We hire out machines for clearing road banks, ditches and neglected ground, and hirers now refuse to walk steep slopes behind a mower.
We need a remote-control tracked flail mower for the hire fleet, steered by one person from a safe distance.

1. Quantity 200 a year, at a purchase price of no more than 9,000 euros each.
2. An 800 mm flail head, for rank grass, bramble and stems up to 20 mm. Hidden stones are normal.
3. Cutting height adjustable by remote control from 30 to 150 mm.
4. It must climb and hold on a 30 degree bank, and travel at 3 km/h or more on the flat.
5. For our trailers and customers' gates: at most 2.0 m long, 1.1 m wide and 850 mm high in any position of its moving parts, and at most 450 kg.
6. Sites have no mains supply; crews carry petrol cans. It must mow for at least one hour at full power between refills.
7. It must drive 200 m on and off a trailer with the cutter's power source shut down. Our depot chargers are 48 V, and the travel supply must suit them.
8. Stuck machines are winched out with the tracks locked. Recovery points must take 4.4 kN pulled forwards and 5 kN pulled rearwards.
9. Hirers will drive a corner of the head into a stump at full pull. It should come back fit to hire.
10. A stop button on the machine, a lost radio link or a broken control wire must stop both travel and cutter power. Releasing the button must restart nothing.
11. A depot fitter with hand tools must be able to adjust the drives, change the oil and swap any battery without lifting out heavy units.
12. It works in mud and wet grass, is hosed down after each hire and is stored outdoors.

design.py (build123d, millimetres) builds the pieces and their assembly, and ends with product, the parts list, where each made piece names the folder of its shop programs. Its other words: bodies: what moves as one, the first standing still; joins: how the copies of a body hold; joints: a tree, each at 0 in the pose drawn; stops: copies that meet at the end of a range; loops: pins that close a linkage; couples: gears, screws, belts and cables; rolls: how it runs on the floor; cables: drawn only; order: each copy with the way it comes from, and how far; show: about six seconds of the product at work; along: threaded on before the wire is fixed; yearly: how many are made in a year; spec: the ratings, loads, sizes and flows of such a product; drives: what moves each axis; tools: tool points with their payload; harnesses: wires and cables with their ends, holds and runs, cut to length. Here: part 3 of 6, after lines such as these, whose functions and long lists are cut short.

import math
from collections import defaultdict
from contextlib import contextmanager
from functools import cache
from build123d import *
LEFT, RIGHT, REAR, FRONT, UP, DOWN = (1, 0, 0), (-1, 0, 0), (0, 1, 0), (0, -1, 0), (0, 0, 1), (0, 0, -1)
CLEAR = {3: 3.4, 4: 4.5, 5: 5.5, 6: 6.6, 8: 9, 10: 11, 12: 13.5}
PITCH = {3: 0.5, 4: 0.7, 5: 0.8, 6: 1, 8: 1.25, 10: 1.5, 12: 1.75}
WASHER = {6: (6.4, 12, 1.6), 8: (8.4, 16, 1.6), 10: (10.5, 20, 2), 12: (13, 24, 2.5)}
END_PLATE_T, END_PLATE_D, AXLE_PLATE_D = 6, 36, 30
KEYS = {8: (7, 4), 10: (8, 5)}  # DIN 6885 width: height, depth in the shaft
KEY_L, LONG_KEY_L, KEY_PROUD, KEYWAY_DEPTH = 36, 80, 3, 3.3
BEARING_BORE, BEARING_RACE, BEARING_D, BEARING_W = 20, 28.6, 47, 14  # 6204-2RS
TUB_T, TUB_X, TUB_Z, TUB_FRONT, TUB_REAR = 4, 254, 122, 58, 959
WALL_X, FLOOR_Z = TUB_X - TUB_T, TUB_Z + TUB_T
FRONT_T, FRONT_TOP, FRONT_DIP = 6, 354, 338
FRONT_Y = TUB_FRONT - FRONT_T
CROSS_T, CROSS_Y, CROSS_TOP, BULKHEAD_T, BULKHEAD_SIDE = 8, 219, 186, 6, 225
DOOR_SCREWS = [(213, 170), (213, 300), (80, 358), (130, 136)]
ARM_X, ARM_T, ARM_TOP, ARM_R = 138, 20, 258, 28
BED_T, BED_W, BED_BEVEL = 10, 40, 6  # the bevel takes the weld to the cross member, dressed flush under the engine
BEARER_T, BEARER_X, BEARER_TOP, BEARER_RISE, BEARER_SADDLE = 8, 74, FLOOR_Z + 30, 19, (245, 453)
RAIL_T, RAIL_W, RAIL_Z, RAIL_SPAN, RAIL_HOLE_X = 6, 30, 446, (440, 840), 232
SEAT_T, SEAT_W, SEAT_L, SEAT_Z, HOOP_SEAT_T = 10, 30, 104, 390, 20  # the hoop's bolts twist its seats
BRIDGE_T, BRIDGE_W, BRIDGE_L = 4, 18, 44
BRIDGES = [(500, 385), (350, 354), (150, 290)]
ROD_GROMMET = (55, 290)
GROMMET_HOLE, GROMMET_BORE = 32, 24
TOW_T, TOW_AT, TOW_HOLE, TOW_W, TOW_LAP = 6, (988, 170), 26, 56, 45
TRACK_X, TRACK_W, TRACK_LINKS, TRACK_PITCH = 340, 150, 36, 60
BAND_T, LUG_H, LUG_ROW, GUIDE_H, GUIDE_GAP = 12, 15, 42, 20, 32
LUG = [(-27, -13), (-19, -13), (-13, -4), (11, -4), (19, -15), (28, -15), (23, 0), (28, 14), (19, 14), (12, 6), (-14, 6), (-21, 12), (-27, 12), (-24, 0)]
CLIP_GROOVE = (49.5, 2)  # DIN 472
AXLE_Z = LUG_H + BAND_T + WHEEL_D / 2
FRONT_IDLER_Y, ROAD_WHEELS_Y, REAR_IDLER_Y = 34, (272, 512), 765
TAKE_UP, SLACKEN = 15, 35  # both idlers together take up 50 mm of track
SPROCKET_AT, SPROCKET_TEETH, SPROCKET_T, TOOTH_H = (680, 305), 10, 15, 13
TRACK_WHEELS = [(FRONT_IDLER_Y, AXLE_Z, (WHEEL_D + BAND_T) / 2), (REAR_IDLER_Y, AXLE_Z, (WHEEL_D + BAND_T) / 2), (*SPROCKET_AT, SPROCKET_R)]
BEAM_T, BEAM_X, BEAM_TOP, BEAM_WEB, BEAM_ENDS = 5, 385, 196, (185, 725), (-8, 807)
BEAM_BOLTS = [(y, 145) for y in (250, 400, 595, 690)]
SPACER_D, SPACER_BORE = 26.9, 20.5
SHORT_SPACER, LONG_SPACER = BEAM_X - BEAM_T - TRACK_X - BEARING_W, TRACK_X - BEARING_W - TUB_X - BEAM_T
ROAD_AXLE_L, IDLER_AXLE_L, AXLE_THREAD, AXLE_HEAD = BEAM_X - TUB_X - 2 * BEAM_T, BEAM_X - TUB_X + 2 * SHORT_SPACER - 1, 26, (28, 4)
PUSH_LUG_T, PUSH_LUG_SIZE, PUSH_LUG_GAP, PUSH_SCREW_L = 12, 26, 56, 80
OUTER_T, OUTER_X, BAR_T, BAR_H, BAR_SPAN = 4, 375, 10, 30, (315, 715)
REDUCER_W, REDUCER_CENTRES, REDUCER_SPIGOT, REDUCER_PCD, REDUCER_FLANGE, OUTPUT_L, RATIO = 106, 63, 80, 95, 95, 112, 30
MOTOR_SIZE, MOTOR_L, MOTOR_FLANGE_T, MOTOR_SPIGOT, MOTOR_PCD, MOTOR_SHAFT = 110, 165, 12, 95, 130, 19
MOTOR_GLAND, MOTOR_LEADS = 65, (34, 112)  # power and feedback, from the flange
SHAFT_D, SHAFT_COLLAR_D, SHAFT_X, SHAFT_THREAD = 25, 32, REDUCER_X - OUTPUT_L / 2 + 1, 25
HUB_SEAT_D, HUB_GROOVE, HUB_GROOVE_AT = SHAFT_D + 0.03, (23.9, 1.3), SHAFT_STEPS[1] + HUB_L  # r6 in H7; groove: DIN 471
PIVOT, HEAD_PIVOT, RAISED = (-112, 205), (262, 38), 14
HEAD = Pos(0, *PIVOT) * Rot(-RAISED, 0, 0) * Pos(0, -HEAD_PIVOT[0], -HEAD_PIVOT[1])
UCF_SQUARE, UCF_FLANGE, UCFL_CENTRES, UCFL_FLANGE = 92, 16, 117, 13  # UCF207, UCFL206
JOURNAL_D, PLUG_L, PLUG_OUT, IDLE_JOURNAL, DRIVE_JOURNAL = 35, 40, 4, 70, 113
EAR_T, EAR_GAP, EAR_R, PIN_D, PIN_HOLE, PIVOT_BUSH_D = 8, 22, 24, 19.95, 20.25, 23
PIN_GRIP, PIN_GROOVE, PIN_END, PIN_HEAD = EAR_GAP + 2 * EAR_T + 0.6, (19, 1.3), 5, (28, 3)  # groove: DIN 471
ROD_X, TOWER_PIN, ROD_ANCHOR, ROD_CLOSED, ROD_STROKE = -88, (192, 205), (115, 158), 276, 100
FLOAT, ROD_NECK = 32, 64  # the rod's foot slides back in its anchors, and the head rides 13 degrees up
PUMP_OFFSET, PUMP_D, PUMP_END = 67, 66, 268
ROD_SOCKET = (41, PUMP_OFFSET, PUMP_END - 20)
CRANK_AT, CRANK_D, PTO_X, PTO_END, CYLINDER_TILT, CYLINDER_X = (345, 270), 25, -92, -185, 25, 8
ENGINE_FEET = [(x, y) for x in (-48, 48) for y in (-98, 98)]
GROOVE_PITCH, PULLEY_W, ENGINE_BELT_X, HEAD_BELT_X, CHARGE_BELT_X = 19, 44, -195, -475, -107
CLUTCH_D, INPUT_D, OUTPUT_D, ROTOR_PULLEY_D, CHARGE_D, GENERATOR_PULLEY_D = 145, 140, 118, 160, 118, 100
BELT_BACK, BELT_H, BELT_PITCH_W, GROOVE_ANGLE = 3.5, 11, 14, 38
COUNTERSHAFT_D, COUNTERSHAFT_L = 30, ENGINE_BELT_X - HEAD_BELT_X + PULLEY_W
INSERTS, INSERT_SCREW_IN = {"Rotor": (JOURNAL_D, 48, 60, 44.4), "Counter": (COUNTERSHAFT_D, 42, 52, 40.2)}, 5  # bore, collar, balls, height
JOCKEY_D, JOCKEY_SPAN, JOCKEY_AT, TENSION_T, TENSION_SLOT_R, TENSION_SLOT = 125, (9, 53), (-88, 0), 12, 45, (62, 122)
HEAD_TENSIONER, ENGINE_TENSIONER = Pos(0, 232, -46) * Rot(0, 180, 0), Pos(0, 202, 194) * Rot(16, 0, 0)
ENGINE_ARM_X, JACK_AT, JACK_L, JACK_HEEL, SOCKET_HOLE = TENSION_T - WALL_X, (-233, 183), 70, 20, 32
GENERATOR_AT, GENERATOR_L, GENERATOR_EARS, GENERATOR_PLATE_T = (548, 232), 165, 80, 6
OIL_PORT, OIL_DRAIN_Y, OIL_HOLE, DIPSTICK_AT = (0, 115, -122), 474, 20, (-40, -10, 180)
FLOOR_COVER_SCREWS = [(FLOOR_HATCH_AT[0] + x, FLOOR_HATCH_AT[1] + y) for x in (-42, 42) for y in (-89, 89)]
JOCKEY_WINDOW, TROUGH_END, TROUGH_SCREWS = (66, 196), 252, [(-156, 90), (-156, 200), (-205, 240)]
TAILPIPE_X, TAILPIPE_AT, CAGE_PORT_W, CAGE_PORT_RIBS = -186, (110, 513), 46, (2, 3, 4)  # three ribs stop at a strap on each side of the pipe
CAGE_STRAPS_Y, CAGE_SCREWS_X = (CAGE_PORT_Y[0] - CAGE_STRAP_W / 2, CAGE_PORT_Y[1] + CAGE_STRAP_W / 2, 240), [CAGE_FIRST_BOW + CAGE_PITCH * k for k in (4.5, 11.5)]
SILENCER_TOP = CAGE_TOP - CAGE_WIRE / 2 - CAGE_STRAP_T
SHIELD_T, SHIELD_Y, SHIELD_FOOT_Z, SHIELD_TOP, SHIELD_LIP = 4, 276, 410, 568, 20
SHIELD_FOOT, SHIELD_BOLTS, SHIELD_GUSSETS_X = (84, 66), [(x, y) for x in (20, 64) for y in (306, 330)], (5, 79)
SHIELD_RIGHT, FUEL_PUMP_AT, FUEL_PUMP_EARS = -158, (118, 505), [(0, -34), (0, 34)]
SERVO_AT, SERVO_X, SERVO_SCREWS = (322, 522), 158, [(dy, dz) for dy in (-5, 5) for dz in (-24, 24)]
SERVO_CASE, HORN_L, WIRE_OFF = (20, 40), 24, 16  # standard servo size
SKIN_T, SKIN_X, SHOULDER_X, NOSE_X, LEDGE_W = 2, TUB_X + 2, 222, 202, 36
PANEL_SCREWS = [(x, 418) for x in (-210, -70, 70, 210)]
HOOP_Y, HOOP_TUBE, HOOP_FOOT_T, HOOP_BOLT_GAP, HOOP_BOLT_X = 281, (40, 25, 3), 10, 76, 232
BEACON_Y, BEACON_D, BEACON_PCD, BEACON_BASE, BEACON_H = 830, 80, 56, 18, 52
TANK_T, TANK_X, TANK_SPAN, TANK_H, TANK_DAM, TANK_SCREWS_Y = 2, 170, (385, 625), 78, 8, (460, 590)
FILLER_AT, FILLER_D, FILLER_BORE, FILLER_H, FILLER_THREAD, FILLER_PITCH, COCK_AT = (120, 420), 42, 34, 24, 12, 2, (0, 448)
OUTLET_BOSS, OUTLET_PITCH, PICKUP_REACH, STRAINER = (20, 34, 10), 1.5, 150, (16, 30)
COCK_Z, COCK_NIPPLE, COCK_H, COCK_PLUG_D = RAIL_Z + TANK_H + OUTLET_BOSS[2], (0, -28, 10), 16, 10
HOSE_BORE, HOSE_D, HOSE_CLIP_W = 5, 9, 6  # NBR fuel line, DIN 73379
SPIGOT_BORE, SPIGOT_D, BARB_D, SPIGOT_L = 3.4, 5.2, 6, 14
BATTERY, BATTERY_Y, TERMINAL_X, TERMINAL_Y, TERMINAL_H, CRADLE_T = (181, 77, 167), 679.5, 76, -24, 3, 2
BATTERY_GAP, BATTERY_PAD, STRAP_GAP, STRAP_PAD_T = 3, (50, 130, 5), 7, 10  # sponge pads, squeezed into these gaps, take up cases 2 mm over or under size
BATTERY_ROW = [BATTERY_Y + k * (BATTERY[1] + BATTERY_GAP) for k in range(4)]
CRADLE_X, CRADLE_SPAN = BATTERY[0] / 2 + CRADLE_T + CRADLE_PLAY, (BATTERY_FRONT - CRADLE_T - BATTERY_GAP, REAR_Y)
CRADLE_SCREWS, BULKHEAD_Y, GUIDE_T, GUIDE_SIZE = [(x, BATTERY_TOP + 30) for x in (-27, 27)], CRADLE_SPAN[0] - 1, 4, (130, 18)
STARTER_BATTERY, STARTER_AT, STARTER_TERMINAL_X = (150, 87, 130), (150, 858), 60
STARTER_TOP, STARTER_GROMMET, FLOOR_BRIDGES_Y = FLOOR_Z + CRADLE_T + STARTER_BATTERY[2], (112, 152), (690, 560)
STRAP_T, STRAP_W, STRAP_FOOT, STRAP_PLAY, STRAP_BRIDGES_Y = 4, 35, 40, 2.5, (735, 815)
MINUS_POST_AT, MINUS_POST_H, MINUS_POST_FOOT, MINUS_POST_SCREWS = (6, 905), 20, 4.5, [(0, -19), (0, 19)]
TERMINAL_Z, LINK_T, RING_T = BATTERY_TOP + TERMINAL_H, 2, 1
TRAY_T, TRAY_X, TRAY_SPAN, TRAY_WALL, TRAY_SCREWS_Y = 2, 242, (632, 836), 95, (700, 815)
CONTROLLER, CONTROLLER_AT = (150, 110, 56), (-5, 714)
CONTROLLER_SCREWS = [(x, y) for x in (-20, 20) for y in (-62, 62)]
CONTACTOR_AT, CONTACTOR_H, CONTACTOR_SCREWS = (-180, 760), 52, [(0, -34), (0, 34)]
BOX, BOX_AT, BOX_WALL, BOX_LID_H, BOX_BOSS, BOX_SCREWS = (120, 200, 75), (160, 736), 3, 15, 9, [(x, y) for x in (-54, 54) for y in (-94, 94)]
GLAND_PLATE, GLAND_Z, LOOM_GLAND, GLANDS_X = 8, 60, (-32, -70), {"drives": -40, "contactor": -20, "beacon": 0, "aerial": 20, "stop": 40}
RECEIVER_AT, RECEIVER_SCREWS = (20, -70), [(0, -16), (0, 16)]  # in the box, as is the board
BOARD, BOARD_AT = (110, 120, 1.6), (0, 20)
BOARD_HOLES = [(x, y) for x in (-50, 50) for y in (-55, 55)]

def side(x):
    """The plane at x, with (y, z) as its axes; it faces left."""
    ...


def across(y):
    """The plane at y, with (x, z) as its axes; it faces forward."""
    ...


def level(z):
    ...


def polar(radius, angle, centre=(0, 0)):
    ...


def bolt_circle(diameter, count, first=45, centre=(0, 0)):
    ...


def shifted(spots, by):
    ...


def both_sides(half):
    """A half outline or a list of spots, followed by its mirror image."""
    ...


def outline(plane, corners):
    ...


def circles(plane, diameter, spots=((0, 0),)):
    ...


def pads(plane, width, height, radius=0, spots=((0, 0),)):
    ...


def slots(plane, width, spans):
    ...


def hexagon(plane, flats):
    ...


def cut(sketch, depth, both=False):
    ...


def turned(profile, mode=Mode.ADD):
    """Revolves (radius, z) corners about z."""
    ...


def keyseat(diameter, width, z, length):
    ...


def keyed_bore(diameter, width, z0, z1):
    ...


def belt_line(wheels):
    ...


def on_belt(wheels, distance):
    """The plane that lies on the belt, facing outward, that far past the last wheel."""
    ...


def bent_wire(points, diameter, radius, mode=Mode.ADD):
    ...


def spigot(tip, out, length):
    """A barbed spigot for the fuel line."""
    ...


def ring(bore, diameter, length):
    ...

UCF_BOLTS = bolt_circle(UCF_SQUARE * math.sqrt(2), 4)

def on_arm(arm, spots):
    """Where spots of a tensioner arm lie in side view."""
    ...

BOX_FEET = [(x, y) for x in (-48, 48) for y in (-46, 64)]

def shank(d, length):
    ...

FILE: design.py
def make_key(width, length):
    with BuildPart() as part:
        extrude(slots(side(0), width, [((0, (width - length) / 2), (0, (length - width) / 2))]), KEYS[width][0])
    return part.part


def make_bearing_inner():
    return ring(BEARING_BORE, BEARING_RACE, BEARING_W)


def make_bearing_outer():
    return ring(BEARING_RACE + 0.1, BEARING_D, BEARING_W)


def circlip(bore, diameter, thickness, gap):
    with BuildPart() as part:
        add(ring(bore, diameter, thickness))
        cut(pads(level(0), diameter, gap, spots=[(diameter / 2, 0)]), thickness)
    return part.part


def make_bore_circlip():
    return circlip(41, CLIP_GROOVE[0], 1.75, 10)


def make_pin_circlip():
    return circlip(PIN_GROOVE[0], 24.2, 1.2, 3)


def make_hub_circlip():
    return circlip(HUB_GROOVE[0], 30, 1.2, 3)


def make_pivot_bush():
    return ring(20.03, PIVOT_BUSH_D, ARM_T)


def grommet(sheet):
    bore, groove, lip = GROMMET_BORE / 2, GROMMET_HOLE / 2, GROMMET_HOLE / 2 + 1.5
    with BuildPart() as part:
        turned([(bore, -3, 1.5), (lip, -3, 1.5), (lip, 0), (groove, 0), (groove, sheet), (lip, sheet), (groove - 0.5, sheet + 3), (bore, sheet + 3, 1.5)])
    return part.part


def make_tray_grommet():
    return grommet(TRAY_T)


def make_wall_grommet():
    return grommet(FRONT_T)


# Bought units

def make_track():
    half, inside = TRACK_W / 2, -BAND_T / 2
    pitch = belt_line(TRACK_WHEELS).length / TRACK_LINKS
    with BuildPart() as link:
        extrude(outline(level(0), shifted(LUG, (LUG_ROW, 0))), BAND_T / 2 + LUG_H, taper=4)
        extrude(outline(side(GUIDE_GAP / 2), both_sides([(14, 0), (6, inside - GUIDE_H, 4)])), 12)
        mirror(about=Plane.YZ)
    with BuildPart() as part:
        start = on_belt(TRACK_WHEELS, 0)
        section = Plane(start.origin, LEFT, -start.y_dir)
        sweep(outline(section, both_sides([(GUIDE_GAP, inside), (half, -1), (half, -inside - 1), (half - 12, -inside)])), belt_line(TRACK_WHEELS))
        with Locations(*(on_belt(TRACK_WHEELS, (k + 0.5) * pitch) for k in range(TRACK_LINKS))):
            add(link.part)
        with Locations(*(on_belt(TRACK_WHEELS, k * pitch) for k in range(TRACK_LINKS))):
            Box(SPROCKET_T + 7, 28, 2 * BAND_T, mode=Mode.SUBTRACT)
        split(bisect_by=Plane.XY)  # the lugs under the idlers flatten on the ground
    return part.part


def make_reducer_case():
    half, worm = REDUCER_W / 2, [(0, REDUCER_CENTRES)]
    with BuildPart() as part:
        extrude(pads(side(0), 144, 174, 14, [(0, 15)]), half - 4, both=True)
        for s in (1, -1):
            cut(pads(side(s * half), 116, 5, spots=[(0, z) for z in range(62, 93, 10)]), -s * 16)
        extrude(circles(side(0), 112), half, both=True)
        extrude(circles(side(0), REDUCER_SPIGOT), half + 2.5, both=True)
        extrude(circles(across(0), 72, worm), -REDUCER_FLANGE)
        extrude(pads(across(REDUCER_FLANGE), MOTOR_SIZE, MOTOR_SIZE, 8, worm), 16)
        cut(circles(side(0), 45.1), OUTPUT_L, both=True)
        cut(circles(side(0), 106), 16, both=True)
        cut(circles(across(-60), 25.1, worm), -60 - REDUCER_FLANGE)
        cut(circles(across(REDUCER_FLANGE - 19.95), 47.1, worm), 14.1)
        cut(circles(across(REDUCER_FLANGE), MOTOR_SPIGOT + 0.1, worm), 5)
        cut(circles(across(REDUCER_FLANGE), 8, bolt_circle(MOTOR_PCD, 4, centre=worm[0])), 16)
        for s in (1, -1):
            cut(circles(side(s * half), 8, bolt_circle(REDUCER_PCD, 4)), -s * 18)
    return part.part


def make_reducer_wheel():
    with BuildPart() as part:
        extrude(circles(level(0), 45), OUTPUT_L / 2, both=True)
        extrude(circles(level(0), 100), 14, both=True)
        keyed_bore(SHAFT_D + 0.02, 8, -OUTPUT_L / 2, OUTPUT_L / 2)
    return part.part


def make_reducer_worm():
    with BuildPart() as part:
        extrude(circles(level(-6), 25), -REDUCER_FLANGE - 53.9)
        extrude(circles(level(-20), 47), -14)
        cut(circles(level(0), MOTOR_SHAFT), -42)
        cut(pads(level(0), 11.8, 6, spots=[(5.9, 0)]), -42)
    return part.part


def make_motor_stator():
    with BuildPart() as part:
        extrude(pads(level(0), MOTOR_SIZE - 4, MOTOR_SIZE - 4), MOTOR_L)
        cut(pads(level(0), 30, 30, 8, bolt_circle(MOTOR_PCD + 18, 4)), MOTOR_L)
        extrude(pads(level(0), MOTOR_SIZE, MOTOR_SIZE, 8), MOTOR_FLANGE_T)
        extrude(circles(level(0), MOTOR_SPIGOT), -4)
        for z, gland in zip(MOTOR_LEADS, (24, 16)):
            extrude(circles(side(MOTOR_GLAND), gland, [(0, z)]), -13)
        cut(circles(level(0), CLEAR[8], bolt_circle(MOTOR_PCD, 4)), MOTOR_FLANGE_T)
        cut(circles(level(-4), MOTOR_SHAFT + 0.1), MOTOR_L - 20)
        cut(circles(level(19.9), 58), 80.2)
    return part.part


def make_motor_rotor():
    with BuildPart() as part:
        extrude(circles(level(-40), MOTOR_SHAFT), MOTOR_L + 14)
        extrude(circles(level(20), 56), 80)
        extrude(pads(level(-8), 11.5, 6, spots=[(5.75, 0)]), -30)
    return part.part


CYLINDER = Plane((CYLINDER_X, 0, 0), LEFT, (0, *polar(1, 180 - CYLINDER_TILT)))
ENGINE_BASE, SHIELD_BOSS = FLOOR_Z + BED_T - CRANK_AT[1], SHIELD_FOOT_Z - CRANK_AT[1]
BREATHER, BREATHER_D = [(15, -270, 152), (27, -268, 237), (27, -235, 237), (43, -235, 237)], 6  # from the valve cover to the air cleaner
STARTER_POST, EARTH_POST, ENGINE_SOCKET, PULSE_PORT = (20, 134, 92), (68, 134, 30), (160, 110, 122), (70, 24, 125)
RELAY, RELAY_AT, RELAY_SCREW, RELAY_FOOT = (28, 28, 30), (160, 96, 134), (-6, -22), 2  # on the engine's switch box
MAGNETO_POSTS = {"magneto earth": (180, 78, 116), "magneto stop": (180, 78, 128)}


def make_engine_block():
    with BuildPart() as part:
        extrude(outline(side(PTO_X), [(-112, -112, 25), (120, -112, 25), (120, 100, 55), (-112, 118, 40)]), 177)
        extrude(pads(level(ENGINE_BASE), 140, 230, 10), 26)
        extrude(pads(level(SHIELD_BOSS), *SHIELD_FOOT, 6, [(SHIELD_FOOT[0] / 2, SHIELD_Y + SHIELD_FOOT[1] / 2 - CRANK_AT[0])]), -40)
        extrude(pads(CYLINDER, 102, 98, 25), 282)
        for k in range(15):
            extrude(pads(CYLINDER.offset(128 + 10 * k), 118, 112, 16), 4)
        extrude(circles(side(-50), 38, [(-182, 105)]), -52)  # exhaust elbow
        extrude(circles(level(100), 34, [(-82, -182)]), 78)
        extrude(circles(side(-20), 62, [(88, 108)]), 105)  # starter
        extrude(pads(level(STARTER_POST[2]), 40, 40, 8, [(STARTER_POST[0], STARTER_POST[1] - 10)]), -30)
        extrude(pads(level(EARTH_POST[2]), 24, 44, 8, [(EARTH_POST[0], EARTH_POST[1] - 10)]), -20)
        spigot(PULSE_PORT, UP, 25)
        extrude(circles(level(DIPSTICK_AT[2]), 26, [DIPSTICK_AT[:2]]), -80)  # oil filler
        extrude(circles(Plane(CYLINDER.from_local_coords((22, 0, 262)), LEFT, CYLINDER.y_dir), 18), 88)  # spark plug cap
        cut(circles(level(DIPSTICK_AT[2]), 20, [DIPSTICK_AT[:2]]), -70)
        cut(circles(across(OIL_PORT[1]), 12, [OIL_PORT[::2]]), 14)
        cut(circles(level(STARTER_POST[2]), 6, [STARTER_POST[:2]]), -14)
        cut(circles(level(EARTH_POST[2]), 6, [EARTH_POST[:2]]), -14)
        cut(circles(side(PTO_X), 35.1), 170)
        cut(circles(side(-40.1), 132), 90.2)
        cut(circles(level(ENGINE_BASE), 10, ENGINE_FEET), 22)
        cut(circles(level(SHIELD_BOSS), 8, shifted(SHIELD_BOLTS, (0, -CRANK_AT[0]))), -18)
    return part.part


def make_dipstick():
    with BuildPart() as part:
        turned([(0, -68), (3, -68), (3, -12), (10, -12), (10, 0), (15, 0), (15, 6), (0, 6)])
        extrude(pads(level(6), 26, 6, 2), 14)
    return part.part


def make_oil_drain():  # its plug is reached from under the tub
    reach, drop = OIL_DRAIN_Y - CRANK_AT[0] - OIL_PORT[1], CRANK_AT[1] + OIL_PORT[2] - TUB_Z
    with BuildPart() as part:
        extrude(circles(across(0), 12), 10)
        extrude(hexagon(across(0), 17), -reach - 8.5)
        extrude(circles(level(0), 16, [(0, reach)]), -drop)
        cut(hexagon(Plane((0, reach, -drop)), 6), 5)
    return part.part


def make_crankshaft():
    with BuildPart() as part:
        extrude(circles(level(-75), 35), 77 - PTO_X)
        extrude(circles(level(-50), 128), 90)
        extrude(circles(level(0), CRANK_D), -PTO_END)
        keyseat(CRANK_D, 8, -PTO_END - 4 - LONG_KEY_L / 2, LONG_KEY_L)
        cut(circles(level(-PTO_END), 10), -28)
    return part.part


def make_fan_shroud():
    with BuildPart() as part:
        extrude(circles(side(85), 274), 90)
        fillet(part.edges().group_by(Axis.X)[-1], 25)
        extrude(outline(side(85), [(0, -100), (0, 125), (-165, 140, 15), (-178, 15, 15)]), 62)
        extrude(circles(side(175), 186), 28)
        cut(slots(side(203), 7, [(polar(48, a), polar(80, a)) for a in range(0, 360, 20)]), -5)
        extrude(pads(across(ENGINE_SOCKET[1]), 40, 24, 3, [ENGINE_SOCKET[::2]]), 45)
        cut(circles(level(RELAY_AT[2]), 5, shifted([RELAY_SCREW], RELAY_AT)), -10)
        for x, *post in MAGNETO_POSTS.values():
            cut(circles(side(x), 4, [tuple(post)]), -12)
    return part.part


def make_valve_cover():
    plane = CYLINDER.offset(282).shift_origin(CYLINDER.from_local_coords((-6, 0, 282)))
    with BuildPart() as part:
        extrude(outline(plane, both_sides([(44, -40, 14), (52, 0, 20), (22, 50, 16)])), 26)
        fillet(part.faces().sort_by(Axis((0, 0, 0), plane.z_dir))[-1].edges(), 10)
        extrude(outline(plane, both_sides([(49, -46, 14), (58, 0, 20), (26, 56, 16)])), 4)
        extrude(circles(plane.offset(26), 56), 2)
        extrude(slots(plane.offset(26), 5, [((s * 32, -24), (s * 35, 2)) for s in (1, -1)]), 2)
        cut(circles(plane.offset(28), 46), -9)
        extrude(hexagon(plane.offset(19), 14), 9)
        bent_wire(BREATHER, BREATHER_D, 10)
    return part.part


FUEL_INLET, LEVER_AT, LEVER_L = (160, -176, 134), (140, -276, 124), 55
SHEATH_HOLDER = (LEVER_AT[0] + LEVER_L, -196, LEVER_AT[2] + 6)


def make_carburettor():
    with BuildPart() as part:
        extrude(circles(side(CYLINDER_X + 59), 40, [(-232, 118)]), 88)
        extrude(pads(side(84), 66, 50, 10, [(-232, 122)]), 8)
        extrude(pads(side(136), 66, 50, 10, [(-232, 122)]), 8)
        extrude(circles(level(58), 50, [(114, -232)]), 55)
        extrude(circles(level(130), 14, [(104, -244), (124, -222)]), 22)
        extrude(outline(level(FUEL_INLET[2] - 7), [(106, -222), (120, -222), (120, -204), (168, -204), (168, -192), (106, -192, 6)]), 14)  # fuel valve
        spigot(FUEL_INLET, REAR, 18)
        extrude(slots(level(LEVER_AT[2]), 14, [(LEVER_AT[:2], (LEVER_AT[0], -262))]), -12)
        extrude(pads(across(SHEATH_HOLDER[1]), 40, 12, 2, [(SHEATH_HOLDER[0] - 15, SHEATH_HOLDER[2])]), 8)
        cut(circles(across(SHEATH_HOLDER[1]), 3.2, [SHEATH_HOLDER[::2]]), 8)
        cut(circles(level(LEVER_AT[2]), 6.1, [LEVER_AT[:2]]), -12)
    return part.part


def make_throttle_lever():
    with BuildPart() as part:
        turned([(0, -14), (5, -14), (5, -12.1), (3, -12.1), (3, 0.1), (6.5, 0.1), (6.5, 12), (0, 12)])
        extrude(slots(level(0.1), 11, [((0, 0), (LEVER_L, 0))]), 5)
    return part.part


def make_air_cleaner():
    middle = [(112, -196)]
    with BuildPart() as part:
        loft([pads(level(z), w, d, r, middle) for z, w, d, r in ((214, 138, 184, 26), (282, 136, 182, 26), (296, 122, 168, 28), (306, 84, 130, 30))], ruled=True)
        extrude(pads(level(206), 142, 188, 28, middle), 8)
        loft([pads(level(206), 134, 180, 26, middle), pads(level(186), 96, 130, 22, [(131, -220)]), pads(level(156), 90, 104, 22, [(134, -230)])], ruled=True)
        extrude(pads(level(160), 24, 50, 8, [(167, -232)]), -66)
        cut(pads(side(179), 72, 22, 3, [(-196, 254)]), 4)  # label recess
        extrude(circles(level(306), 30, middle), 3)
        extrude(pads(level(309), 24, 5, 2, middle), 12)  # wing nut
    return part.part

def make_silencer():
    top, pipe = SILENCER_TOP - CRANK_AT[1], [(TAILPIPE_AT[0] - CRANK_AT[0], TAILPIPE_AT[1] - CRANK_AT[1])]
    screws = [(x, y - CRANK_AT[0]) for x in CAGE_SCREWS_X for y in CAGE_STRAPS_Y]
    with BuildPart() as part:
        extrude(pads(level(178), 160, 202, spots=[(-70, -179)]), top - 178)
        fillet(part.edges(), 12)
        extrude(circles(side(TAILPIPE_X), 28, pipe), -150 - TAILPIPE_X)
        cut(circles(side(TAILPIPE_X), 24, pipe), -150 - TAILPIPE_X)
        cut(slots(across(-280), 7, [((-125, z), (-20, z)) for z in range(200, 273, 18)]), -3)
        extrude(circles(across(-280), 9, [(-114, 263), (-87, 227)]), 3)  # the screws of its heat cover
        cut(circles(level(top), 5, screws), -10)
    return part.part


def belt_section(plane, x, beyond=0):
    """B section about its pitch line, the back toward +y of the plane."""
    slope = math.tan(math.radians(GROOVE_ANGLE / 2))
    half = [(BELT_PITCH_W / 2 + slope * v, v) for v in (BELT_BACK - BELT_H - 5 * beyond, BELT_BACK + beyond)]
    return outline(plane, shifted(both_sides(half), (x, 0)))


def sheave(pitch_d, grooves):
    extrude(circles(level(0), pitch_d + 2 * BELT_BACK), (PULLEY_W - (2 - grooves) * GROOVE_PITCH) / 2, both=True)
    for k in range(grooves):
        revolve(belt_section(Plane((pitch_d / 2, 0, 0), UP, REAR), (k - (grooves - 1) / 2) * GROOVE_PITCH, 1), Axis.Z, mode=Mode.SUBTRACT)


def pulley(pitch_d, grooves, bore, key):
    half = (PULLEY_W - (2 - grooves) * GROOVE_PITCH) / 2
    with BuildPart() as part:
        sheave(pitch_d, grooves)
        keyed_bore(bore, key, -half, half)
        for s in (1, -1):
            turned([(bore / 2 + 14, s * half), (bore / 2 + 16, s * (half - 6)), (pitch_d / 2 - 21, s * (half - 6)), (pitch_d / 2 - 19, s * half)], Mode.SUBTRACT)
        if grooves > 1:
            cut(circles(side(0), 8, [(0, GROOVE_PITCH / 2)]), pitch_d)
    return part.part


def make_input_pulley():
    return pulley(INPUT_D, 2, COUNTERSHAFT_D, 8)


def make_output_pulley():
    return pulley(OUTPUT_D, 2, COUNTERSHAFT_D, 8)


def make_rotor_pulley():
    return pulley(ROTOR_PULLEY_D, 2, JOURNAL_D, 10)


def make_charge_pulley():
    return pulley(CHARGE_D, 1, CRANK_D, 8)


def make_clutch():
    seat = ENGINE_BELT_X - PTO_END + 1
    with BuildPart() as part:
        sheave(CLUTCH_D, 2)
        extrude(circles(level(-PULLEY_W / 2), 146), -46)
        extrude(circles(level(0), 50), ENGINE_BELT_X - CHARGE_BELT_X + (PULLEY_W - GROOVE_PITCH) / 2)
        keyed_bore(CRANK_D, 8, -90, seat)
        cut(circles(level(seat), 44), 40)
    return part.part


RECTIFIER_TOP = (100, 0, 90)


def make_generator_stator():
    with BuildPart() as part:
        extrude(circles(side(0), 130), GENERATOR_L)
        chamfer(part.edges().filter_by(GeomType.CIRCLE), 8)
        extrude(slots(side(0), 30, [((0, -GENERATOR_EARS), (0, GENERATOR_EARS))]), 16)
        extrude(pads(level(RECTIFIER_TOP[2]), 46, 50, 5, [RECTIFIER_TOP[:2]]), -40)
        cut(slots(side(GENERATOR_L), 8, [(polar(28, a), polar(48, a)) for a in range(0, 360, 30)]), -6)
        cut(circles(side(0), 10, bolt_circle(2 * GENERATOR_EARS, 2, 90)), 16)
        cut(circles(side(0), 17.1), 120)
        cut(circles(side(29.9), 82), 60.2)
    return part.part


def make_generator_rotor():
    face = PTO_X + GENERATOR_PLATE_T - CHARGE_BELT_X
    with BuildPart() as part:
        sheave(GENERATOR_PULLEY_D, 1)
        extrude(circles(level(0), 17), face + 115)
        extrude(circles(level(face + 30), 80), 60)
        extrude(hexagon(level(0), 24), -22)
    return part.part


def jockey_wheel(tensioner):
    return (*on_arm(tensioner, [JOCKEY_AT])[0], -JOCKEY_D / 2 - BELT_BACK)


def vee_belt(wheels):
    start = on_belt(wheels, 0)
    with BuildPart() as part:
        sweep(belt_section(Plane(start.origin, LEFT, -start.y_dir), 0), belt_line(wheels))
    return part.part


def make_engine_belt():
    return vee_belt([(*PIVOT, INPUT_D / 2), jockey_wheel(ENGINE_TENSIONER), (*CRANK_AT, CLUTCH_D / 2)])


def make_head_belt():
    return vee_belt([(0, 0, ROTOR_PULLEY_D / 2), jockey_wheel(HEAD_TENSIONER), (*HEAD_PIVOT, OUTPUT_D / 2)])


def make_charge_belt():
    return vee_belt([(*CRANK_AT, CHARGE_D / 2), (*GENERATOR_AT, GENERATOR_PULLEY_D / 2)])


def make_jockey_stud():
    with BuildPart() as part:
        extrude(hexagon(level(0), 24), JOCKEY_SPAN[0] - 0.1)
        extrude(circles(level(0), 17), JOCKEY_SPAN[1] + 0.1)
        extrude(circles(level(JOCKEY_SPAN[1] + 0.1), 24), 3)
        shank(12, TENSION_T - 0.5)
    return part.part


def make_jockey_pulley():
    r, width = JOCKEY_D / 2, JOCKEY_SPAN[1] - JOCKEY_SPAN[0]
    with BuildPart() as part:
        add(ring(17.1, JOCKEY_D, width))
        for z0, z1 in ((0, width / 2 - 2), (width / 2 + 2, width)):
            turned([(23, z0), (r - 2, z0), (r - 2, z1), (23, z1)], Mode.SUBTRACT)
    return part.part


def insert_ring(bore, collar, ball, width):
    """The turning part of a flanged bearing unit: inner ring with balls and a hole for the set screw."""
    with BuildPart() as part:
        turned([(bore / 2, 1.5), (collar / 2, 1.5), (collar / 2, 12), (ball / 2, 12), (ball / 2, 24), (collar / 2, 24), (collar / 2, width), (bore / 2, width)])
        cut(circles(side(0), 6, [(0, width - INSERT_SCREW_IN)]), collar)
    return part.part


def bearing_boss(diameter, height, collar, ball):
    turned([(0, 0), (diameter / 2, 0), (diameter / 2, height, 2), (0, height)])
    cut(circles(level(0), collar + 0.1), height)
    cut(circles(level(11.95), ball + 0.1), 12.1)


def make_rotor_bearing():
    with BuildPart() as part:
        extrude(pads(level(0), 117, 117, 13), UCF_FLANGE)
        cut(circles(level(0), 120, bolt_circle(224, 4, 0)), UCF_FLANGE)
        bearing_boss(90, 34, *INSERTS["Rotor"][1:3])
        extrude(circles(across(40), 7, [(0, 20)]), -16)  # grease nipple
        cut(circles(level(0), 14, UCF_BOLTS), UCF_FLANGE)
    return part.part


def make_rotor_bearing_ring():
    return insert_ring(*INSERTS["Rotor"])


def make_bearing_cap():
    with BuildPart() as part:
        turned([(45, 24), (47, 24), (47, 36, 3), (40, 36), (40, 44), (37, 46), (37, 51), (35.5, 52), (35.5, 55), (37, 56), (37, 58), (35.5, 59), (35.5, 64, 3), (0, 64), (0, 61), (33, 61), (33, 34), (45, 34)])
    return part.part


def make_counter_bearing():
    with BuildPart() as part:
        extrude(outline(level(0), [(0, -92, 16), (46, 0, 40), (0, 92, 16), (-46, 0, 40)]), UCFL_FLANGE)
        bearing_boss(76, 31, *INSERTS["Counter"][1:3])
        cut(circles(level(0), 16, bolt_circle(UCFL_CENTRES, 2, 90)), UCFL_FLANGE)
    return part.part


def make_counter_bearing_ring():
    return insert_ring(*INSERTS["Counter"])


ROD_TIP = (HEAD * Pos(ROD_X, *TOWER_PIN)).position
ROD_FOOT = Vector(ROD_X, *ROD_ANCHOR)
ROD_WAY, ROD_L = (ROD_TIP - ROD_FOOT).normalized(), (ROD_TIP - ROD_FOOT).length


def rod_eye():
    extrude(circles(side(0), 38), ARM_T / 2, both=True)
    cut(circles(side(0), 20.05), EAR_GAP, both=True)


def make_lift_cylinder():
    pump = [(0, PUMP_OFFSET)]
    with BuildPart() as part:
        extrude(circles(level(150), PUMP_D, pump), PUMP_END - 150)
        fillet(part.edges().sort_by(Axis.Z)[-1], 5)
        cut(circles(level(PUMP_END - 12), PUMP_D, pump), 1)  # seam of the motor's end cap
        extrude(circles(level(PUMP_END - 12), PUMP_D - 2, pump), 1)
        extrude(circles(level(PUMP_END), 8, bolt_circle(44, 2, 0, pump[0])), 2)
        extrude(circles(level(ROD_NECK), 48), 234 - ROD_NECK)
        extrude(circles(level(216), 54), 16)
        extrude(pads(level(88), 56, 112, 10, [(0, 36)]), 62)
        cut(pads(side(28), 44, 20, 2, [(40, 112)]), -1)  # rating plate's recess
        extrude(pads(level(0), 20, 28), ROD_NECK)
        extrude(pads(side(ROD_SOCKET[0]), 18, 18, 4, [ROD_SOCKET[1:]]), -16)
        rod_eye()
        cut(circles(level(ROD_CLOSED - 205), 22.1), 200)
    return part.part


def make_lift_ram():
    with BuildPart() as part:
        extrude(circles(level(-30), 22), -175)
        extrude(circles(level(0), 18), -30)
        rod_eye()
    return part.part


def make_servo_case():
    with BuildPart() as part:
        extrude(pads(side(-28), *SERVO_CASE, 1.5), 38)
        extrude(pads(side(0), 20, 56, 2), 2.5)
        cut(circles(side(0), CLEAR[4], SERVO_SCREWS), 2.5)
        cut(circles(side(10), 6.1, [(0, 10)]), -10)
    return part.part


def make_servo_horn():
    with BuildPart() as part:
        extrude(circles(side(0.1), 6), 12)
        extrude(slots(side(12), 11, [((0, 0), (-HORN_L, 0))]), 3)
    return part.part


def make_sheath_clamp():
    with BuildPart() as part:
        extrude(hexagon(level(0), 10), WIRE_OFF + 6)
        shank(4, 5)
        cut(circles(side(0), 3.2, [(0, WIRE_OFF)]), 10, both=True)
    return part.part


def make_fuel_cap():
    with BuildPart() as part:
        extrude(circles(level(-FILLER_THREAD), FILLER_D + 18), FILLER_THREAD + 5)
        cut(circles(level(-FILLER_THREAD), 12, bolt_circle(FILLER_D + 24, 10)), FILLER_H)
        cut(circles(level(0), FILLER_D), -FILLER_THREAD)
    return part.part


def make_fuel_cock():
    with BuildPart() as part:
        extrude(hexagon(level(0), 24), COCK_H)
        extrude(circles(level(0), OUTLET_BOSS[0]), -OUTLET_BOSS[2])
        cut(circles(level(-OUTLET_BOSS[2]), 5), OUTLET_BOSS[2] + 2)
        cut(circles(level(1.95), COCK_PLUG_D + 0.1), COCK_H)
        cut(circles(level(1.95), COCK_PLUG_D + 3.1), 2.1)
        cut(circles(across(0), 4, [COCK_NIPPLE[::2]]), -COCK_NIPPLE[1])
        spigot(COCK_NIPPLE, FRONT, 18)
    return part.part


def make_fuel_cock_lever():  # its plug leads the petrol from below to the spigot; a quarter turn shuts it
    r = COCK_PLUG_D / 2
    with BuildPart() as part:
        turned([(0, 2), (r + 1.5, 2), (r + 1.5, 4), (r, 4), (r, COCK_H + 2), (0, COCK_H + 2)])
        extrude(slots(level(COCK_H + 1), COCK_PLUG_D + 2, [((0, 0), (0, -24))]), 4)
        cut(circles(level(2), 5), COCK_NIPPLE[2] + 1)
        cut(circles(across(0), SPIGOT_BORE, [COCK_NIPPLE[::2]]), r)
    return part.part


def make_hose_end():
    return ring(HOSE_BORE, HOSE_D, SPIGOT_L)


def make_hose_clip():
    with BuildPart() as part:
        extrude(circles(level(0), HOSE_D + 1.2), HOSE_CLIP_W)
        extrude(pads(level(1), 6, 0.8, spots=[(6.5, -2.5), (6.5, 2.5)]), HOSE_CLIP_W - 2)
        cut(circles(level(0), HOSE_D - 0.4), HOSE_CLIP_W)
    return part.part


def make_fuel_pickup():  # the strainer's weight takes it to the tank's low side
    z = TANK_T + STRAINER[0] / 2 + RAIL_Z - COCK_Z
    path = [(0, 0, -OUTLET_BOSS[2]), (0, 0, z), (-PICKUP_REACH, 0, z)]
    with BuildPart() as part:
        bent_wire(path, 8, 35)
        extrude(circles(side(-PICKUP_REACH), STRAINER[0], [(0, z)]), STRAINER[1])
        bent_wire(path, 5, 35, Mode.SUBTRACT)
    return part.part


PUMP_INLET, PUMP_PULSE, PUMP_OUTLET = (-10, 40, 12), (-10, 40, -12), (14, 16, -42)


def make_fuel_pump():
    with BuildPart() as part:
        extrude(circles(across(0), 54), -24)
        chamfer(part.edges().sort_by(Axis.Y)[-1], 2)
        extrude(slots(across(0), 16, [FUEL_PUMP_EARS]), -4)
        for tip, out in ((PUMP_INLET, REAR), (PUMP_PULSE, REAR), (PUMP_OUTLET, DOWN)):
            spigot(tip, out, 24)
        cut(circles(across(0), CLEAR[6], FUEL_PUMP_EARS), -4)
    return part.part


def battery(size, post):
    posts = both_sides([post])
    with BuildPart() as part:
        extrude(pads(level(0), *size[:2], 4), size[2])
        fillet(part.edges().filter_by(Plane.XY), 3.5)
        extrude(pads(level(size[2]), 16, 16, 2, posts), TERMINAL_H)
        cut(circles(level(size[2] + TERMINAL_H), 5, posts), -12)
    return part.part


def make_traction_battery():
    return battery(BATTERY, (TERMINAL_X, TERMINAL_Y))


def make_starter_battery():
    return battery(STARTER_BATTERY, (STARTER_TERMINAL_X, 0))


def make_battery_pad():  # as squeezed
    with BuildPart() as part:
        extrude(pads(across(0), *BATTERY_PAD[:2]), BATTERY_GAP + 0.5)
    return part.part


def make_strap_pad():
    with BuildPart() as part:
        extrude(pads(level(0), STRAP_W - 5, BATTERY_ROW[-1] - BATTERY_Y + 60, spots=[(0, sum(BATTERY_ROW) / 4)]), -STRAP_PAD_T)
    return part.part


FUSE_H, FUSE_POST, FUSE_TAB = 22, (0, 24), (24, 24)


def make_fuse_block():
    with BuildPart() as part:
        extrude(slots(level(0), 18, [((0, 0), FUSE_POST)]), LINK_T)
        extrude(pads(level(0), 44, 22, 3, [(11, FUSE_TAB[1])]), FUSE_H)
        cut(circles(level(0), CLEAR[5]), LINK_T)
        cut(circles(level(FUSE_H), 6, [FUSE_POST]), -14)
    return part.part


STARTER_FUSE_POST = (-24, 0)


def terminal_fuse(post):
    with BuildPart() as part:
        extrude(slots(level(0), 18, [((0, 0), STARTER_FUSE_POST)]), LINK_T)
        extrude(pads(level(0), 22, 22, 3, [STARTER_FUSE_POST]), FUSE_H)
        cut(circles(level(0), CLEAR[post]), LINK_T)
        cut(circles(level(FUSE_H), 6, [STARTER_FUSE_POST]), -14)
    return part.part


def make_starter_fuse():
    return terminal_fuse(5)


def make_pump_breaker():
    return terminal_fuse(6)


def make_minus_post():
    with BuildPart() as part:
        extrude(slots(level(0), 14, [MINUS_POST_SCREWS]), MINUS_POST_FOOT)
        extrude(circles(level(0), 22), MINUS_POST_H)
        cut(circles(level(0), CLEAR[4], MINUS_POST_SCREWS), MINUS_POST_FOOT)
        cut(circles(level(MINUS_POST_H), 6), -14)
    return part.part


BOARD_SCREWS, RECEIVER_BOSSES = shifted(BOARD_HOLES, BOARD_AT), shifted(RECEIVER_SCREWS, RECEIVER_AT)
GLAND_HOLES = [(x, GLAND_Z) for x in GLANDS_X.values()]


def box_shell(height, hollow_from):
    """A half of the control box, with a pillar in each corner."""
    extrude(pads(level(0), *BOX[:2], 6), height)
    cut(pads(level(hollow_from), BOX[0] - 2 * BOX_WALL, BOX[1] - 2 * BOX_WALL, 3), height - BOX_WALL)
    extrude(circles(level(0), 11, BOX_SCREWS), height)


def make_control_box():
    rear = across(BOX[1] / 2)
    with BuildPart() as part:
        box_shell(BOX[2], BOX_WALL)
        extrude(pads(rear, 104, 22, spots=[(0, GLAND_Z)]), GLAND_PLATE)
        extrude(circles(level(0), 30, [LOOM_GLAND]), GLAND_PLATE)
        extrude(circles(level(0), 7, BOARD_SCREWS), BOX_BOSS)
        extrude(circles(level(0), 10, RECEIVER_BOSSES), BOX_BOSS)
        extrude(circles(level(0), 10, BOX_FEET), BOX_BOSS - 1.5)
        cut(circles(rear, 12, GLAND_HOLES), GLAND_PLATE)
        cut(circles(level(0), 20, [LOOM_GLAND]), GLAND_PLATE)
        cut(circles(level(BOX_BOSS), 3, BOARD_SCREWS), -7.5)
        cut(circles(level(BOX_BOSS), 4, RECEIVER_BOSSES), -7.5)
        cut(circles(level(0), 4, BOX_FEET), 6.5)
        cut(circles(level(BOX[2]), 4, BOX_SCREWS), -10)
    return part.part


def make_control_box_lid():
    with BuildPart() as part:
        box_shell(BOX_LID_H, 0)
        cut(circles(level(0), CLEAR[4], BOX_SCREWS), BOX_LID_H)
        cut(circles(level(BOX_WALL), 8, BOX_SCREWS), BOX_LID_H)
    return part.part


def make_servo_controller():
    w, d, h = CONTROLLER
    with BuildPart() as part:
        extrude(pads(level(0), w, d + 26, 4), 4)
        extrude(pads(level(0), w, d, 4), h)
        cut(pads(level(h), 6, d, spots=[(x, 0) for x in range(-60, 61, 10)]), -12)
        cut(circles(level(0), CLEAR[4], CONTROLLER_SCREWS), 4)
    return part.part


CONTACTOR_POSTS, ISOLATOR_POSTS, SWITCH_DEPTH = [(-15, 0), (15, 0)], [(-14, 0), (14, 0)], 36


def make_contactor():
    with BuildPart() as part:
        extrude(slots(level(0), 16, [CONTACTOR_SCREWS]), 4)
        extrude(pads(level(0), 54, 50, 10), CONTACTOR_H)
        cut(circles(level(0), CLEAR[4], CONTACTOR_SCREWS), 4)
        cut(circles(level(CONTACTOR_H), 6, CONTACTOR_POSTS), -14)
    return part.part


def make_stop_relay():
    with BuildPart() as part:
        extrude(pads(level(0), *RELAY[:2], 3), RELAY[2])
        extrude(slots(level(0), 13, [((RELAY_SCREW[0], 0), RELAY_SCREW)]), RELAY_FOOT)
        cut(circles(level(0), CLEAR[5], [RELAY_SCREW]), RELAY_FOOT)
    return part.part


def make_receiver():
    with BuildPart() as part:
        extrude(slots(level(0), 10, [RECEIVER_SCREWS]), 4)
        extrude(pads(level(0), 44, 22, 3), 16)
        cut(circles(level(0), CLEAR[4], RECEIVER_SCREWS), 4)
    return part.part


def panel_body(width, height):
    """What a panel switch has behind the sheet; it locks onto the neck of the front part."""
    with BuildPart() as part:
        extrude(pads(level(-SKIN_T), width, height, 5), -SWITCH_DEPTH)
        cut(circles(level(0), 22), -16)
    return part.part


def panel_front(profile):
    with BuildPart() as part:
        turned([(0, -14), (11, -14), (11, 0), *profile])
    return part.part


def make_stop_button():
    return panel_front([(15, 0), (15, 10), (10, 10), (10, 18), (20, 18), (20, 30, 7), (0, 30)])


def make_stop_contacts():
    return panel_body(30, 40)


def make_isolator_knob():
    with BuildPart() as part:
        add(panel_front([(22, 0), (22, 10, 3), (0, 10)]))
        extrude(pads(level(10), 10, 42, 4), 16)
    return part.part


def make_isolator_body():
    with BuildPart() as part:
        add(panel_body(56, 46))
        cut(circles(level(-SKIN_T - SWITCH_DEPTH), 6, ISOLATOR_POSTS), 14)
    return part.part


def make_charge_socket():
    return panel_front([(17, 0), (17, 4), (14, 4), (14, 14, 2), (0, 14)])


def make_charge_socket_back():
    return panel_body(30, 30)


def make_aerial():
    return panel_front([(23, 0), (23, 15, 8), (0, 15)])


def make_aerial_nut():
    with BuildPart() as part:
        extrude(hexagon(level(-SKIN_T), 27), -12)
        cut(circles(level(0), 22), -16)
    return part.part


def make_beacon_base():
    with BuildPart() as part:
        turned([(0, 0), (BEACON_D / 2, 0), (BEACON_D / 2, BEACON_BASE, 2), (0, BEACON_BASE)])
        cut(circles(level(0), 4, bolt_circle(BEACON_PCD, 3, 90)), 10)
    return part.part


def make_beacon_lens():
    r = BEACON_D / 2 - 1
    with BuildPart() as part:
        turned([(r - 3, BEACON_BASE), (r, BEACON_BASE), (r - 1, BEACON_H, 10), (0, BEACON_H), (0, BEACON_H - 3), (r - 4, BEACON_H - 3, 7)])
    return part.part


# Where the copies go, in the order of assembly

PLACES, BODIES, JOINS, STEPS = defaultdict(list), defaultdict(list), [], [[]]
JOINTS, COUPLES, DRIVES, STOPS, ROLLING, FLUNG_OUT, LUGS = [], [], [], [], [], {}, {}


def aim(point, z_way, x_way=None):
    return Plane(origin=point, x_dir=x_way, z_dir=z_way).location


def join(kind, these, those):
    JOINS.extend([a, b, kind] for a in these for b in those)


class Link:
    """A body of the machine, with the frame in which the places of its pieces are given."""

    def __init__(self, name, frame=Location()):
        self.name, self.frame = name, frame

    def point(self, p):
        return [round(v, 3) for v in (self.frame * Pos(*p)).position]

    def way(self, direction):
        return [round(v, 6) for v in (self.frame * Pos(*direction)).position - self.frame.position]

    def place(self, piece, *places):
        names = [f"{piece}-{len(PLACES[piece]) + k + 1}" for k in range(len(places))]
        PLACES[piece] += [self.frame * p for p in places]
        BODIES[self.name] += names
        return names

    def fit(self, names, way=None, travel=60, **words):
        STEPS[-1].append({"put": names, **({"from": self.way(way), "travel": travel} if way else {}), **words})
        return names

    def put(self, piece, places, way=None, travel=60, **words):
        return self.fit(self.place(piece, *places), way, travel, **words)

    def each(self, piece, places, way, travel, then=None):
        """Small parts go in one at a time; then is their further way out of a corner."""
        words = {"path": [self.way(Vector(way) * travel), *map(self.way, then)]} if then else {"way": way, "travel": travel}
        return [self.put(piece, [place], **words)[0] for place in places]

    def weld(self, piece, places, onto, way, travel=60):
        names = self.put(piece, places, way, travel)
        join("weld", names, onto)
        return names

    def screw(self, kind, d, length, spots, way, washer=False, nut_at=None, then=None):
        """Screws with their heads toward way on the face at the spots; lock nuts sit nut_at behind that face."""
        way, spots = Vector(way), [Vector(s) for s in spots]
        if washer:
            self.each(f"Washer M{d}", [aim(s, way) for s in spots], way, length, then)
        names = self.each(f"{kind} M{d}x{length}", [aim(s + way * (WASHER[d][2] if washer else 0), way) for s in spots], way, length + 2, then)
        if nut_at:
            self.each(f"Lock nut M{d}", [aim(s - way * nut_at, -way) for s in spots], -way, length - nut_at + 1)
        return names

    def joint(self, on, at, axis=LEFT, kind="hinge", name=None, **words):
        JOINTS.append({"name": name or self.name, "type": kind, "on": on.name, "moves": self.name, "at": self.point(at), "axis": self.way(axis), **words})


@contextmanager
def group(name, link, way=None, travel=60, **words):
    """What is put inside is built aside, and then fitted as one."""
    STEPS.append([])
    yield
    steps = STEPS.pop()
    STEPS[-1].append({"group": name, "steps": steps})
    link.fit(["@" + name], way, travel, **words)


def at_y(y, spots):
    return [(x, y, z) for x, z in spots]


def at_z(z, spots):
    return [(x, y, z) for x, y in spots]


def key_place(shaft, diameter, width, z):
    return shaft * Pos(diameter / 2 - KEYS[width][1], 0, z)


def set_screw(link, d, hub, radius, z):
    """A set screw in the +x side of a hub, its tip at that radius."""
    link.put(f"Set screw M{d}x{d}", [hub * aim((radius + d, 0, z), LEFT)], hub.x_axis.direction, 60)


HERE, SIGNS, OUT_OF_TUB, OUT_OF_HATCH = Location(), (1, -1), (0, 0, 380), (0, 360, 0)
EARS = [s * (EAR_GAP + EAR_T) / 2 for s in SIGNS]
chassis, head = Link("chassis"), Link("head", HEAD)

# Every screw that has no lock nut goes in with medium thread-locker.
# The chassis is MIG welded in a jig; bars through the pin holes hold each pair of arms, anchors and ears in line.
tub = chassis.put("Tub", [HERE])
join("press", chassis.put("Clinch nut M6", [Pos(*p, FLOOR_Z) for p in TROUGH_SCREWS + FLOOR_COVER_SCREWS], UP, 5), tub)
beds = chassis.weld("Engine bed", [Pos(0, CRANK_AT[0] + y, FLOOR_Z) for _, y in ENGINE_FEET[:2]], tub, UP)
cross_member = chassis.weld("Cross member", [HERE], tub + beds[:1], UP, 300)
chassis.weld("Cradle guide", [Pos(s * (CRADLE_X + 1 + GUIDE_T / 2), BULKHEAD_Y + 5, FLOOR_Z) for s in SIGNS], tub, UP)
bulkhead = chassis.weld("Bulkhead", [HERE], tub, UP, 380)
chassis.weld("Generator plate", [Pos(PTO_X, *GENERATOR_AT)], tub + beds + cross_member + bulkhead, UP, 120)
chassis.weld("Engine bearer", [Pos(BEARER_X, 0, 0)], tub + beds + cross_member + bulkhead, UP, 120)
floor_bridges = chassis.weld("Tie bridge", [aim((STARTER_GROMMET[0] + 6, y, FLOOR_Z), RIGHT, FRONT) for y in FLOOR_BRIDGES_Y], tub, UP)
chassis.weld("Starter cradle", [Pos(*STARTER_AT, FLOOR_Z)], tub, UP)
chassis.weld("Tensioner pad", [Pos(-WALL_X, 0, 0) * ENGINE_TENSIONER], tub, LEFT)
chassis.weld("Weld nut", [Pos(*JACK_AT, FLOOR_Z)], tub, LEFT)
chassis.weld("Guard seat", [Pos(0, 0, SEAT_Z)], tub, LEFT)
bridges = chassis.weld("Tie bridge", [Pos(WALL_X, y, z) * Rot(0, 0, 90) for y, z in BRIDGES], tub, RIGHT)
for s in SIGNS:
    flip = Rot(0, 90 - 90 * s, 0)
    chassis.weld("Reducer pad", [aim((s * WALL_X, *SPROCKET_AT), (-s, 0, 0), REAR)], tub, (-s, 0, 0))
    chassis.weld("Rail", [Pos(s * WALL_X, 0, RAIL_Z - RAIL_T / 2) * flip], tub, (-s, 0, 0))
    chassis.weld("Hoop seat", [Pos(s * WALL_X, HOOP_Y, SEAT_Z) * Rot(0, 0, 90 - 90 * s)], tub, (-s, 0, 0))
    chassis.weld("Tow eye", [Pos(s * (TUB_X + TOW_T / 2), *TOW_AT)], tub, (s, 0, 0))
front_wall = chassis.weld("Front wall", [HERE], tub, FRONT)
with group("rear wall", chassis, REAR):
    rear_wall = chassis.put("Rear wall", [HERE])
    join("press", chassis.put("Clinch nut M6", [aim(p, FRONT) for p in at_y(TUB_REAR, PANEL_SCREWS + both_sides(DOOR_SCREWS))], FRONT, 5), rear_wall)
join("weld", rear_wall, tub)
for dx in EARS:
    chassis.weld("Rod anchor", [Pos(ROD_X + dx, *ROD_ANCHOR)], tub + front_wall + cross_member, UP, 250)
for s in SIGNS:
    arm_rib = chassis.weld("Arm rib", [Pos(s * ARM_X, 0, 0)], tub + front_wall + cross_member, UP, 250)
    arm = chassis.weld("Pivot arm", [Pos(s * ARM_X, *PIVOT)], front_wall, FRONT)
    chassis.weld("Arm gusset", [Pos(s * ARM_X, FRONT_Y, ARM_TOP)], front_wall + arm, UP)
chassis.weld("Belt wall", [Pos(-ARM_X - CROSS_T / 2, 0, 0)], arm_rib + front_wall, UP, 250)
bridges = bridges + chassis.weld("Tie bridge", [Pos(ROD_GROMMET[0] + 75, TUB_FRONT, ROD_GROMMET[1] - BRIDGE_T)], front_wall, REAR)
for k, s in enumerate(SIGNS, 1):
    join("press", chassis.put("Pivot bush", [aim((s * ARM_X - ARM_T / 2, *PIVOT), LEFT)], (s, 0, 0), 25), [f"Pivot arm-{k}"])
join("snap", chassis.put("Wall grommet", [aim(at_y(FRONT_Y, [ROD_GROMMET])[0], REAR)], FRONT, 15), front_wall)
join("snap", chassis.put("Wall grommet", [aim(at_y(BULKHEAD_Y - BULKHEAD_T, [STARTER_GROMMET])[0], REAR)], FRONT, 15), bulkhead)


def ball_bearing(inner, outer, place, way):
    rings = inner.place("Bearing inner", place), outer.place("Bearing outer", place)
    inner.fit(rings[0] + rings[1], way, 40)
    return rings


def track_wheel(name, carrier, s, y, with_axle):
    """A wheel with its two bearings and a spacer to each leg of the beam; it goes up into the beam from below."""
    wheel, out, back = Link(name), (s, 0, 0), (-s, 0, 0)
    middle = aim((s * TRACK_X, y, AXLE_Z), out)
    with group(name, wheel, DOWN, 150):
        rim = wheel.put("Wheel", [middle])
        for z in (-BEARING_W, 0):
            join("press", ball_bearing(carrier, wheel, middle * Pos(0, 0, z), out)[1], rim)
        join("snap", wheel.put("Bore circlip", [middle * Pos(0, 0, BEARING_W + 0.1)], out, 12), rim)
        if with_axle:
            carrier.put("Road axle", [aim((s * (TUB_X + BEAM_T), y, AXLE_Z), out)], out, ROAD_AXLE_L)
        carrier.put("Long spacer", [middle * Pos(0, 0, -BEARING_W - LONG_SPACER)], back, 75)
        carrier.put("Short spacer", [middle * Pos(0, 0, BEARING_W)], out, 35)
    wheel.joint(carrier, (s * TRACK_X, y, AXLE_Z))
    return name, rim[0]

def track_frame(hand, s):
    """The beam with its four wheels. Screws push the end axles outward in their slots; the front pair sets the tension."""
    out, back, wheels = (s, 0, 0), (-s, 0, 0), []
    faces = (s * (BEAM_X + SHORT_SPACER / 2), out), (s * (TUB_X - SHORT_SPACER / 2), back)
    ends = ("front", FRONT_IDLER_Y, 1), ("rear", REAR_IDLER_Y, -1)
    with group(f"{hand} track beam", chassis, DOWN, 150):
        beam = chassis.put(f"{hand.title()} track beam", [HERE])
        chassis.weld("Plate bar", [Pos(s * (OUTER_X - BAR_T / 2), 0, 0)], beam, UP)
        for x, way in faces:
            chassis.weld("Push lug", [aim((x, y + e * PUSH_LUG_GAP, AXLE_Z), (0, e, 0), way) for _, y, e in ends], beam, way)
    for y, z in reversed(BEAM_BOLTS):
        chassis.screw("Bolt", 12, 25, [(s * WALL_X, y, z)], back, nut_at=TUB_T + BEAM_T, then=[(-s * 70, 0, 30), OUT_OF_TUB if y < BULKHEAD_Y else OUT_OF_HATCH])
    for k, y in enumerate(ROAD_WHEELS_Y, 1):
        wheels.append(track_wheel(f"{hand} road wheel {k}", chassis, s, y, True))
        for x, way in ((BEAM_X, out), (TUB_X, back)):
            chassis.screw("Bolt", 12, 25, [(s * x, y, AXLE_Z)], way, washer=True)
    for end, y, e in ends:
        carrier, backed_off = Link(f"{hand} tensioner") if e > 0 else chassis, {}
        wheels.append(track_wheel(f"{hand} {end} idler", carrier, s, y, False))
        inner_end, outer_end = (aim((s * x, y, AXLE_Z), out) for x in (TUB_X - SHORT_SPACER, BEAM_X))
        with group(f"{hand} {end} idler axle", carrier, back, IDLER_AXLE_L):
            axle_copy = carrier.put("Idler axle", [inner_end])
            carrier.put("Short spacer", [inner_end], out, IDLER_AXLE_L)
        carrier.put("Short spacer", [outer_end], out, 35)
        carrier.put("Axle plate", [outer_end * Pos(0, 0, SHORT_SPACER)], out, 10)
        carrier.screw("Bolt", 12, 25, [(s * (BEAM_X + SHORT_SPACER + END_PLATE_T), y, AXLE_Z)], out)
        for where, (x, _) in zip(("outer", "inner"), faces):
            pusher = Link(f"{hand} {where} push screw") if e > 0 else chassis
            along = aim((x, y, AXLE_Z), (0, e, 0), UP)
            with group(f"{hand} {end} {where} push screw", pusher, (0, e, 0), PUSH_LUG_GAP):
                pusher.put(f"Bolt M10x{PUSH_SCREW_L}", [along * Pos(0, 0, SPACER_D / 2 + PUSH_SCREW_L)])
                pusher.put("Nut M10", [along * Pos(0, 0, PUSH_LUG_GAP + PUSH_LUG_T)], (0, -e, 0), PUSH_SCREW_L)
            if e > 0:
                backed_off[pusher.name] = 360 * SLACKEN / PITCH[10]
                pusher.joint(chassis, (x, y + PUSH_LUG_GAP, AXLE_Z), REAR, "screw", pitch=PITCH[10], range=[0, backed_off[pusher.name]])
        if e > 0:
            carrier.joint(chassis, (s * TRACK_X, y, AXLE_Z), REAR, "turn-slide", about=LEFT, range=[-TAKE_UP, SLACKEN], after=backed_off)
            STOPS.extend({"joint": carrier.name + ".slide", "at": at, "between": axle_copy + beam} for at in (-TAKE_UP, SLACKEN))
    return wheels
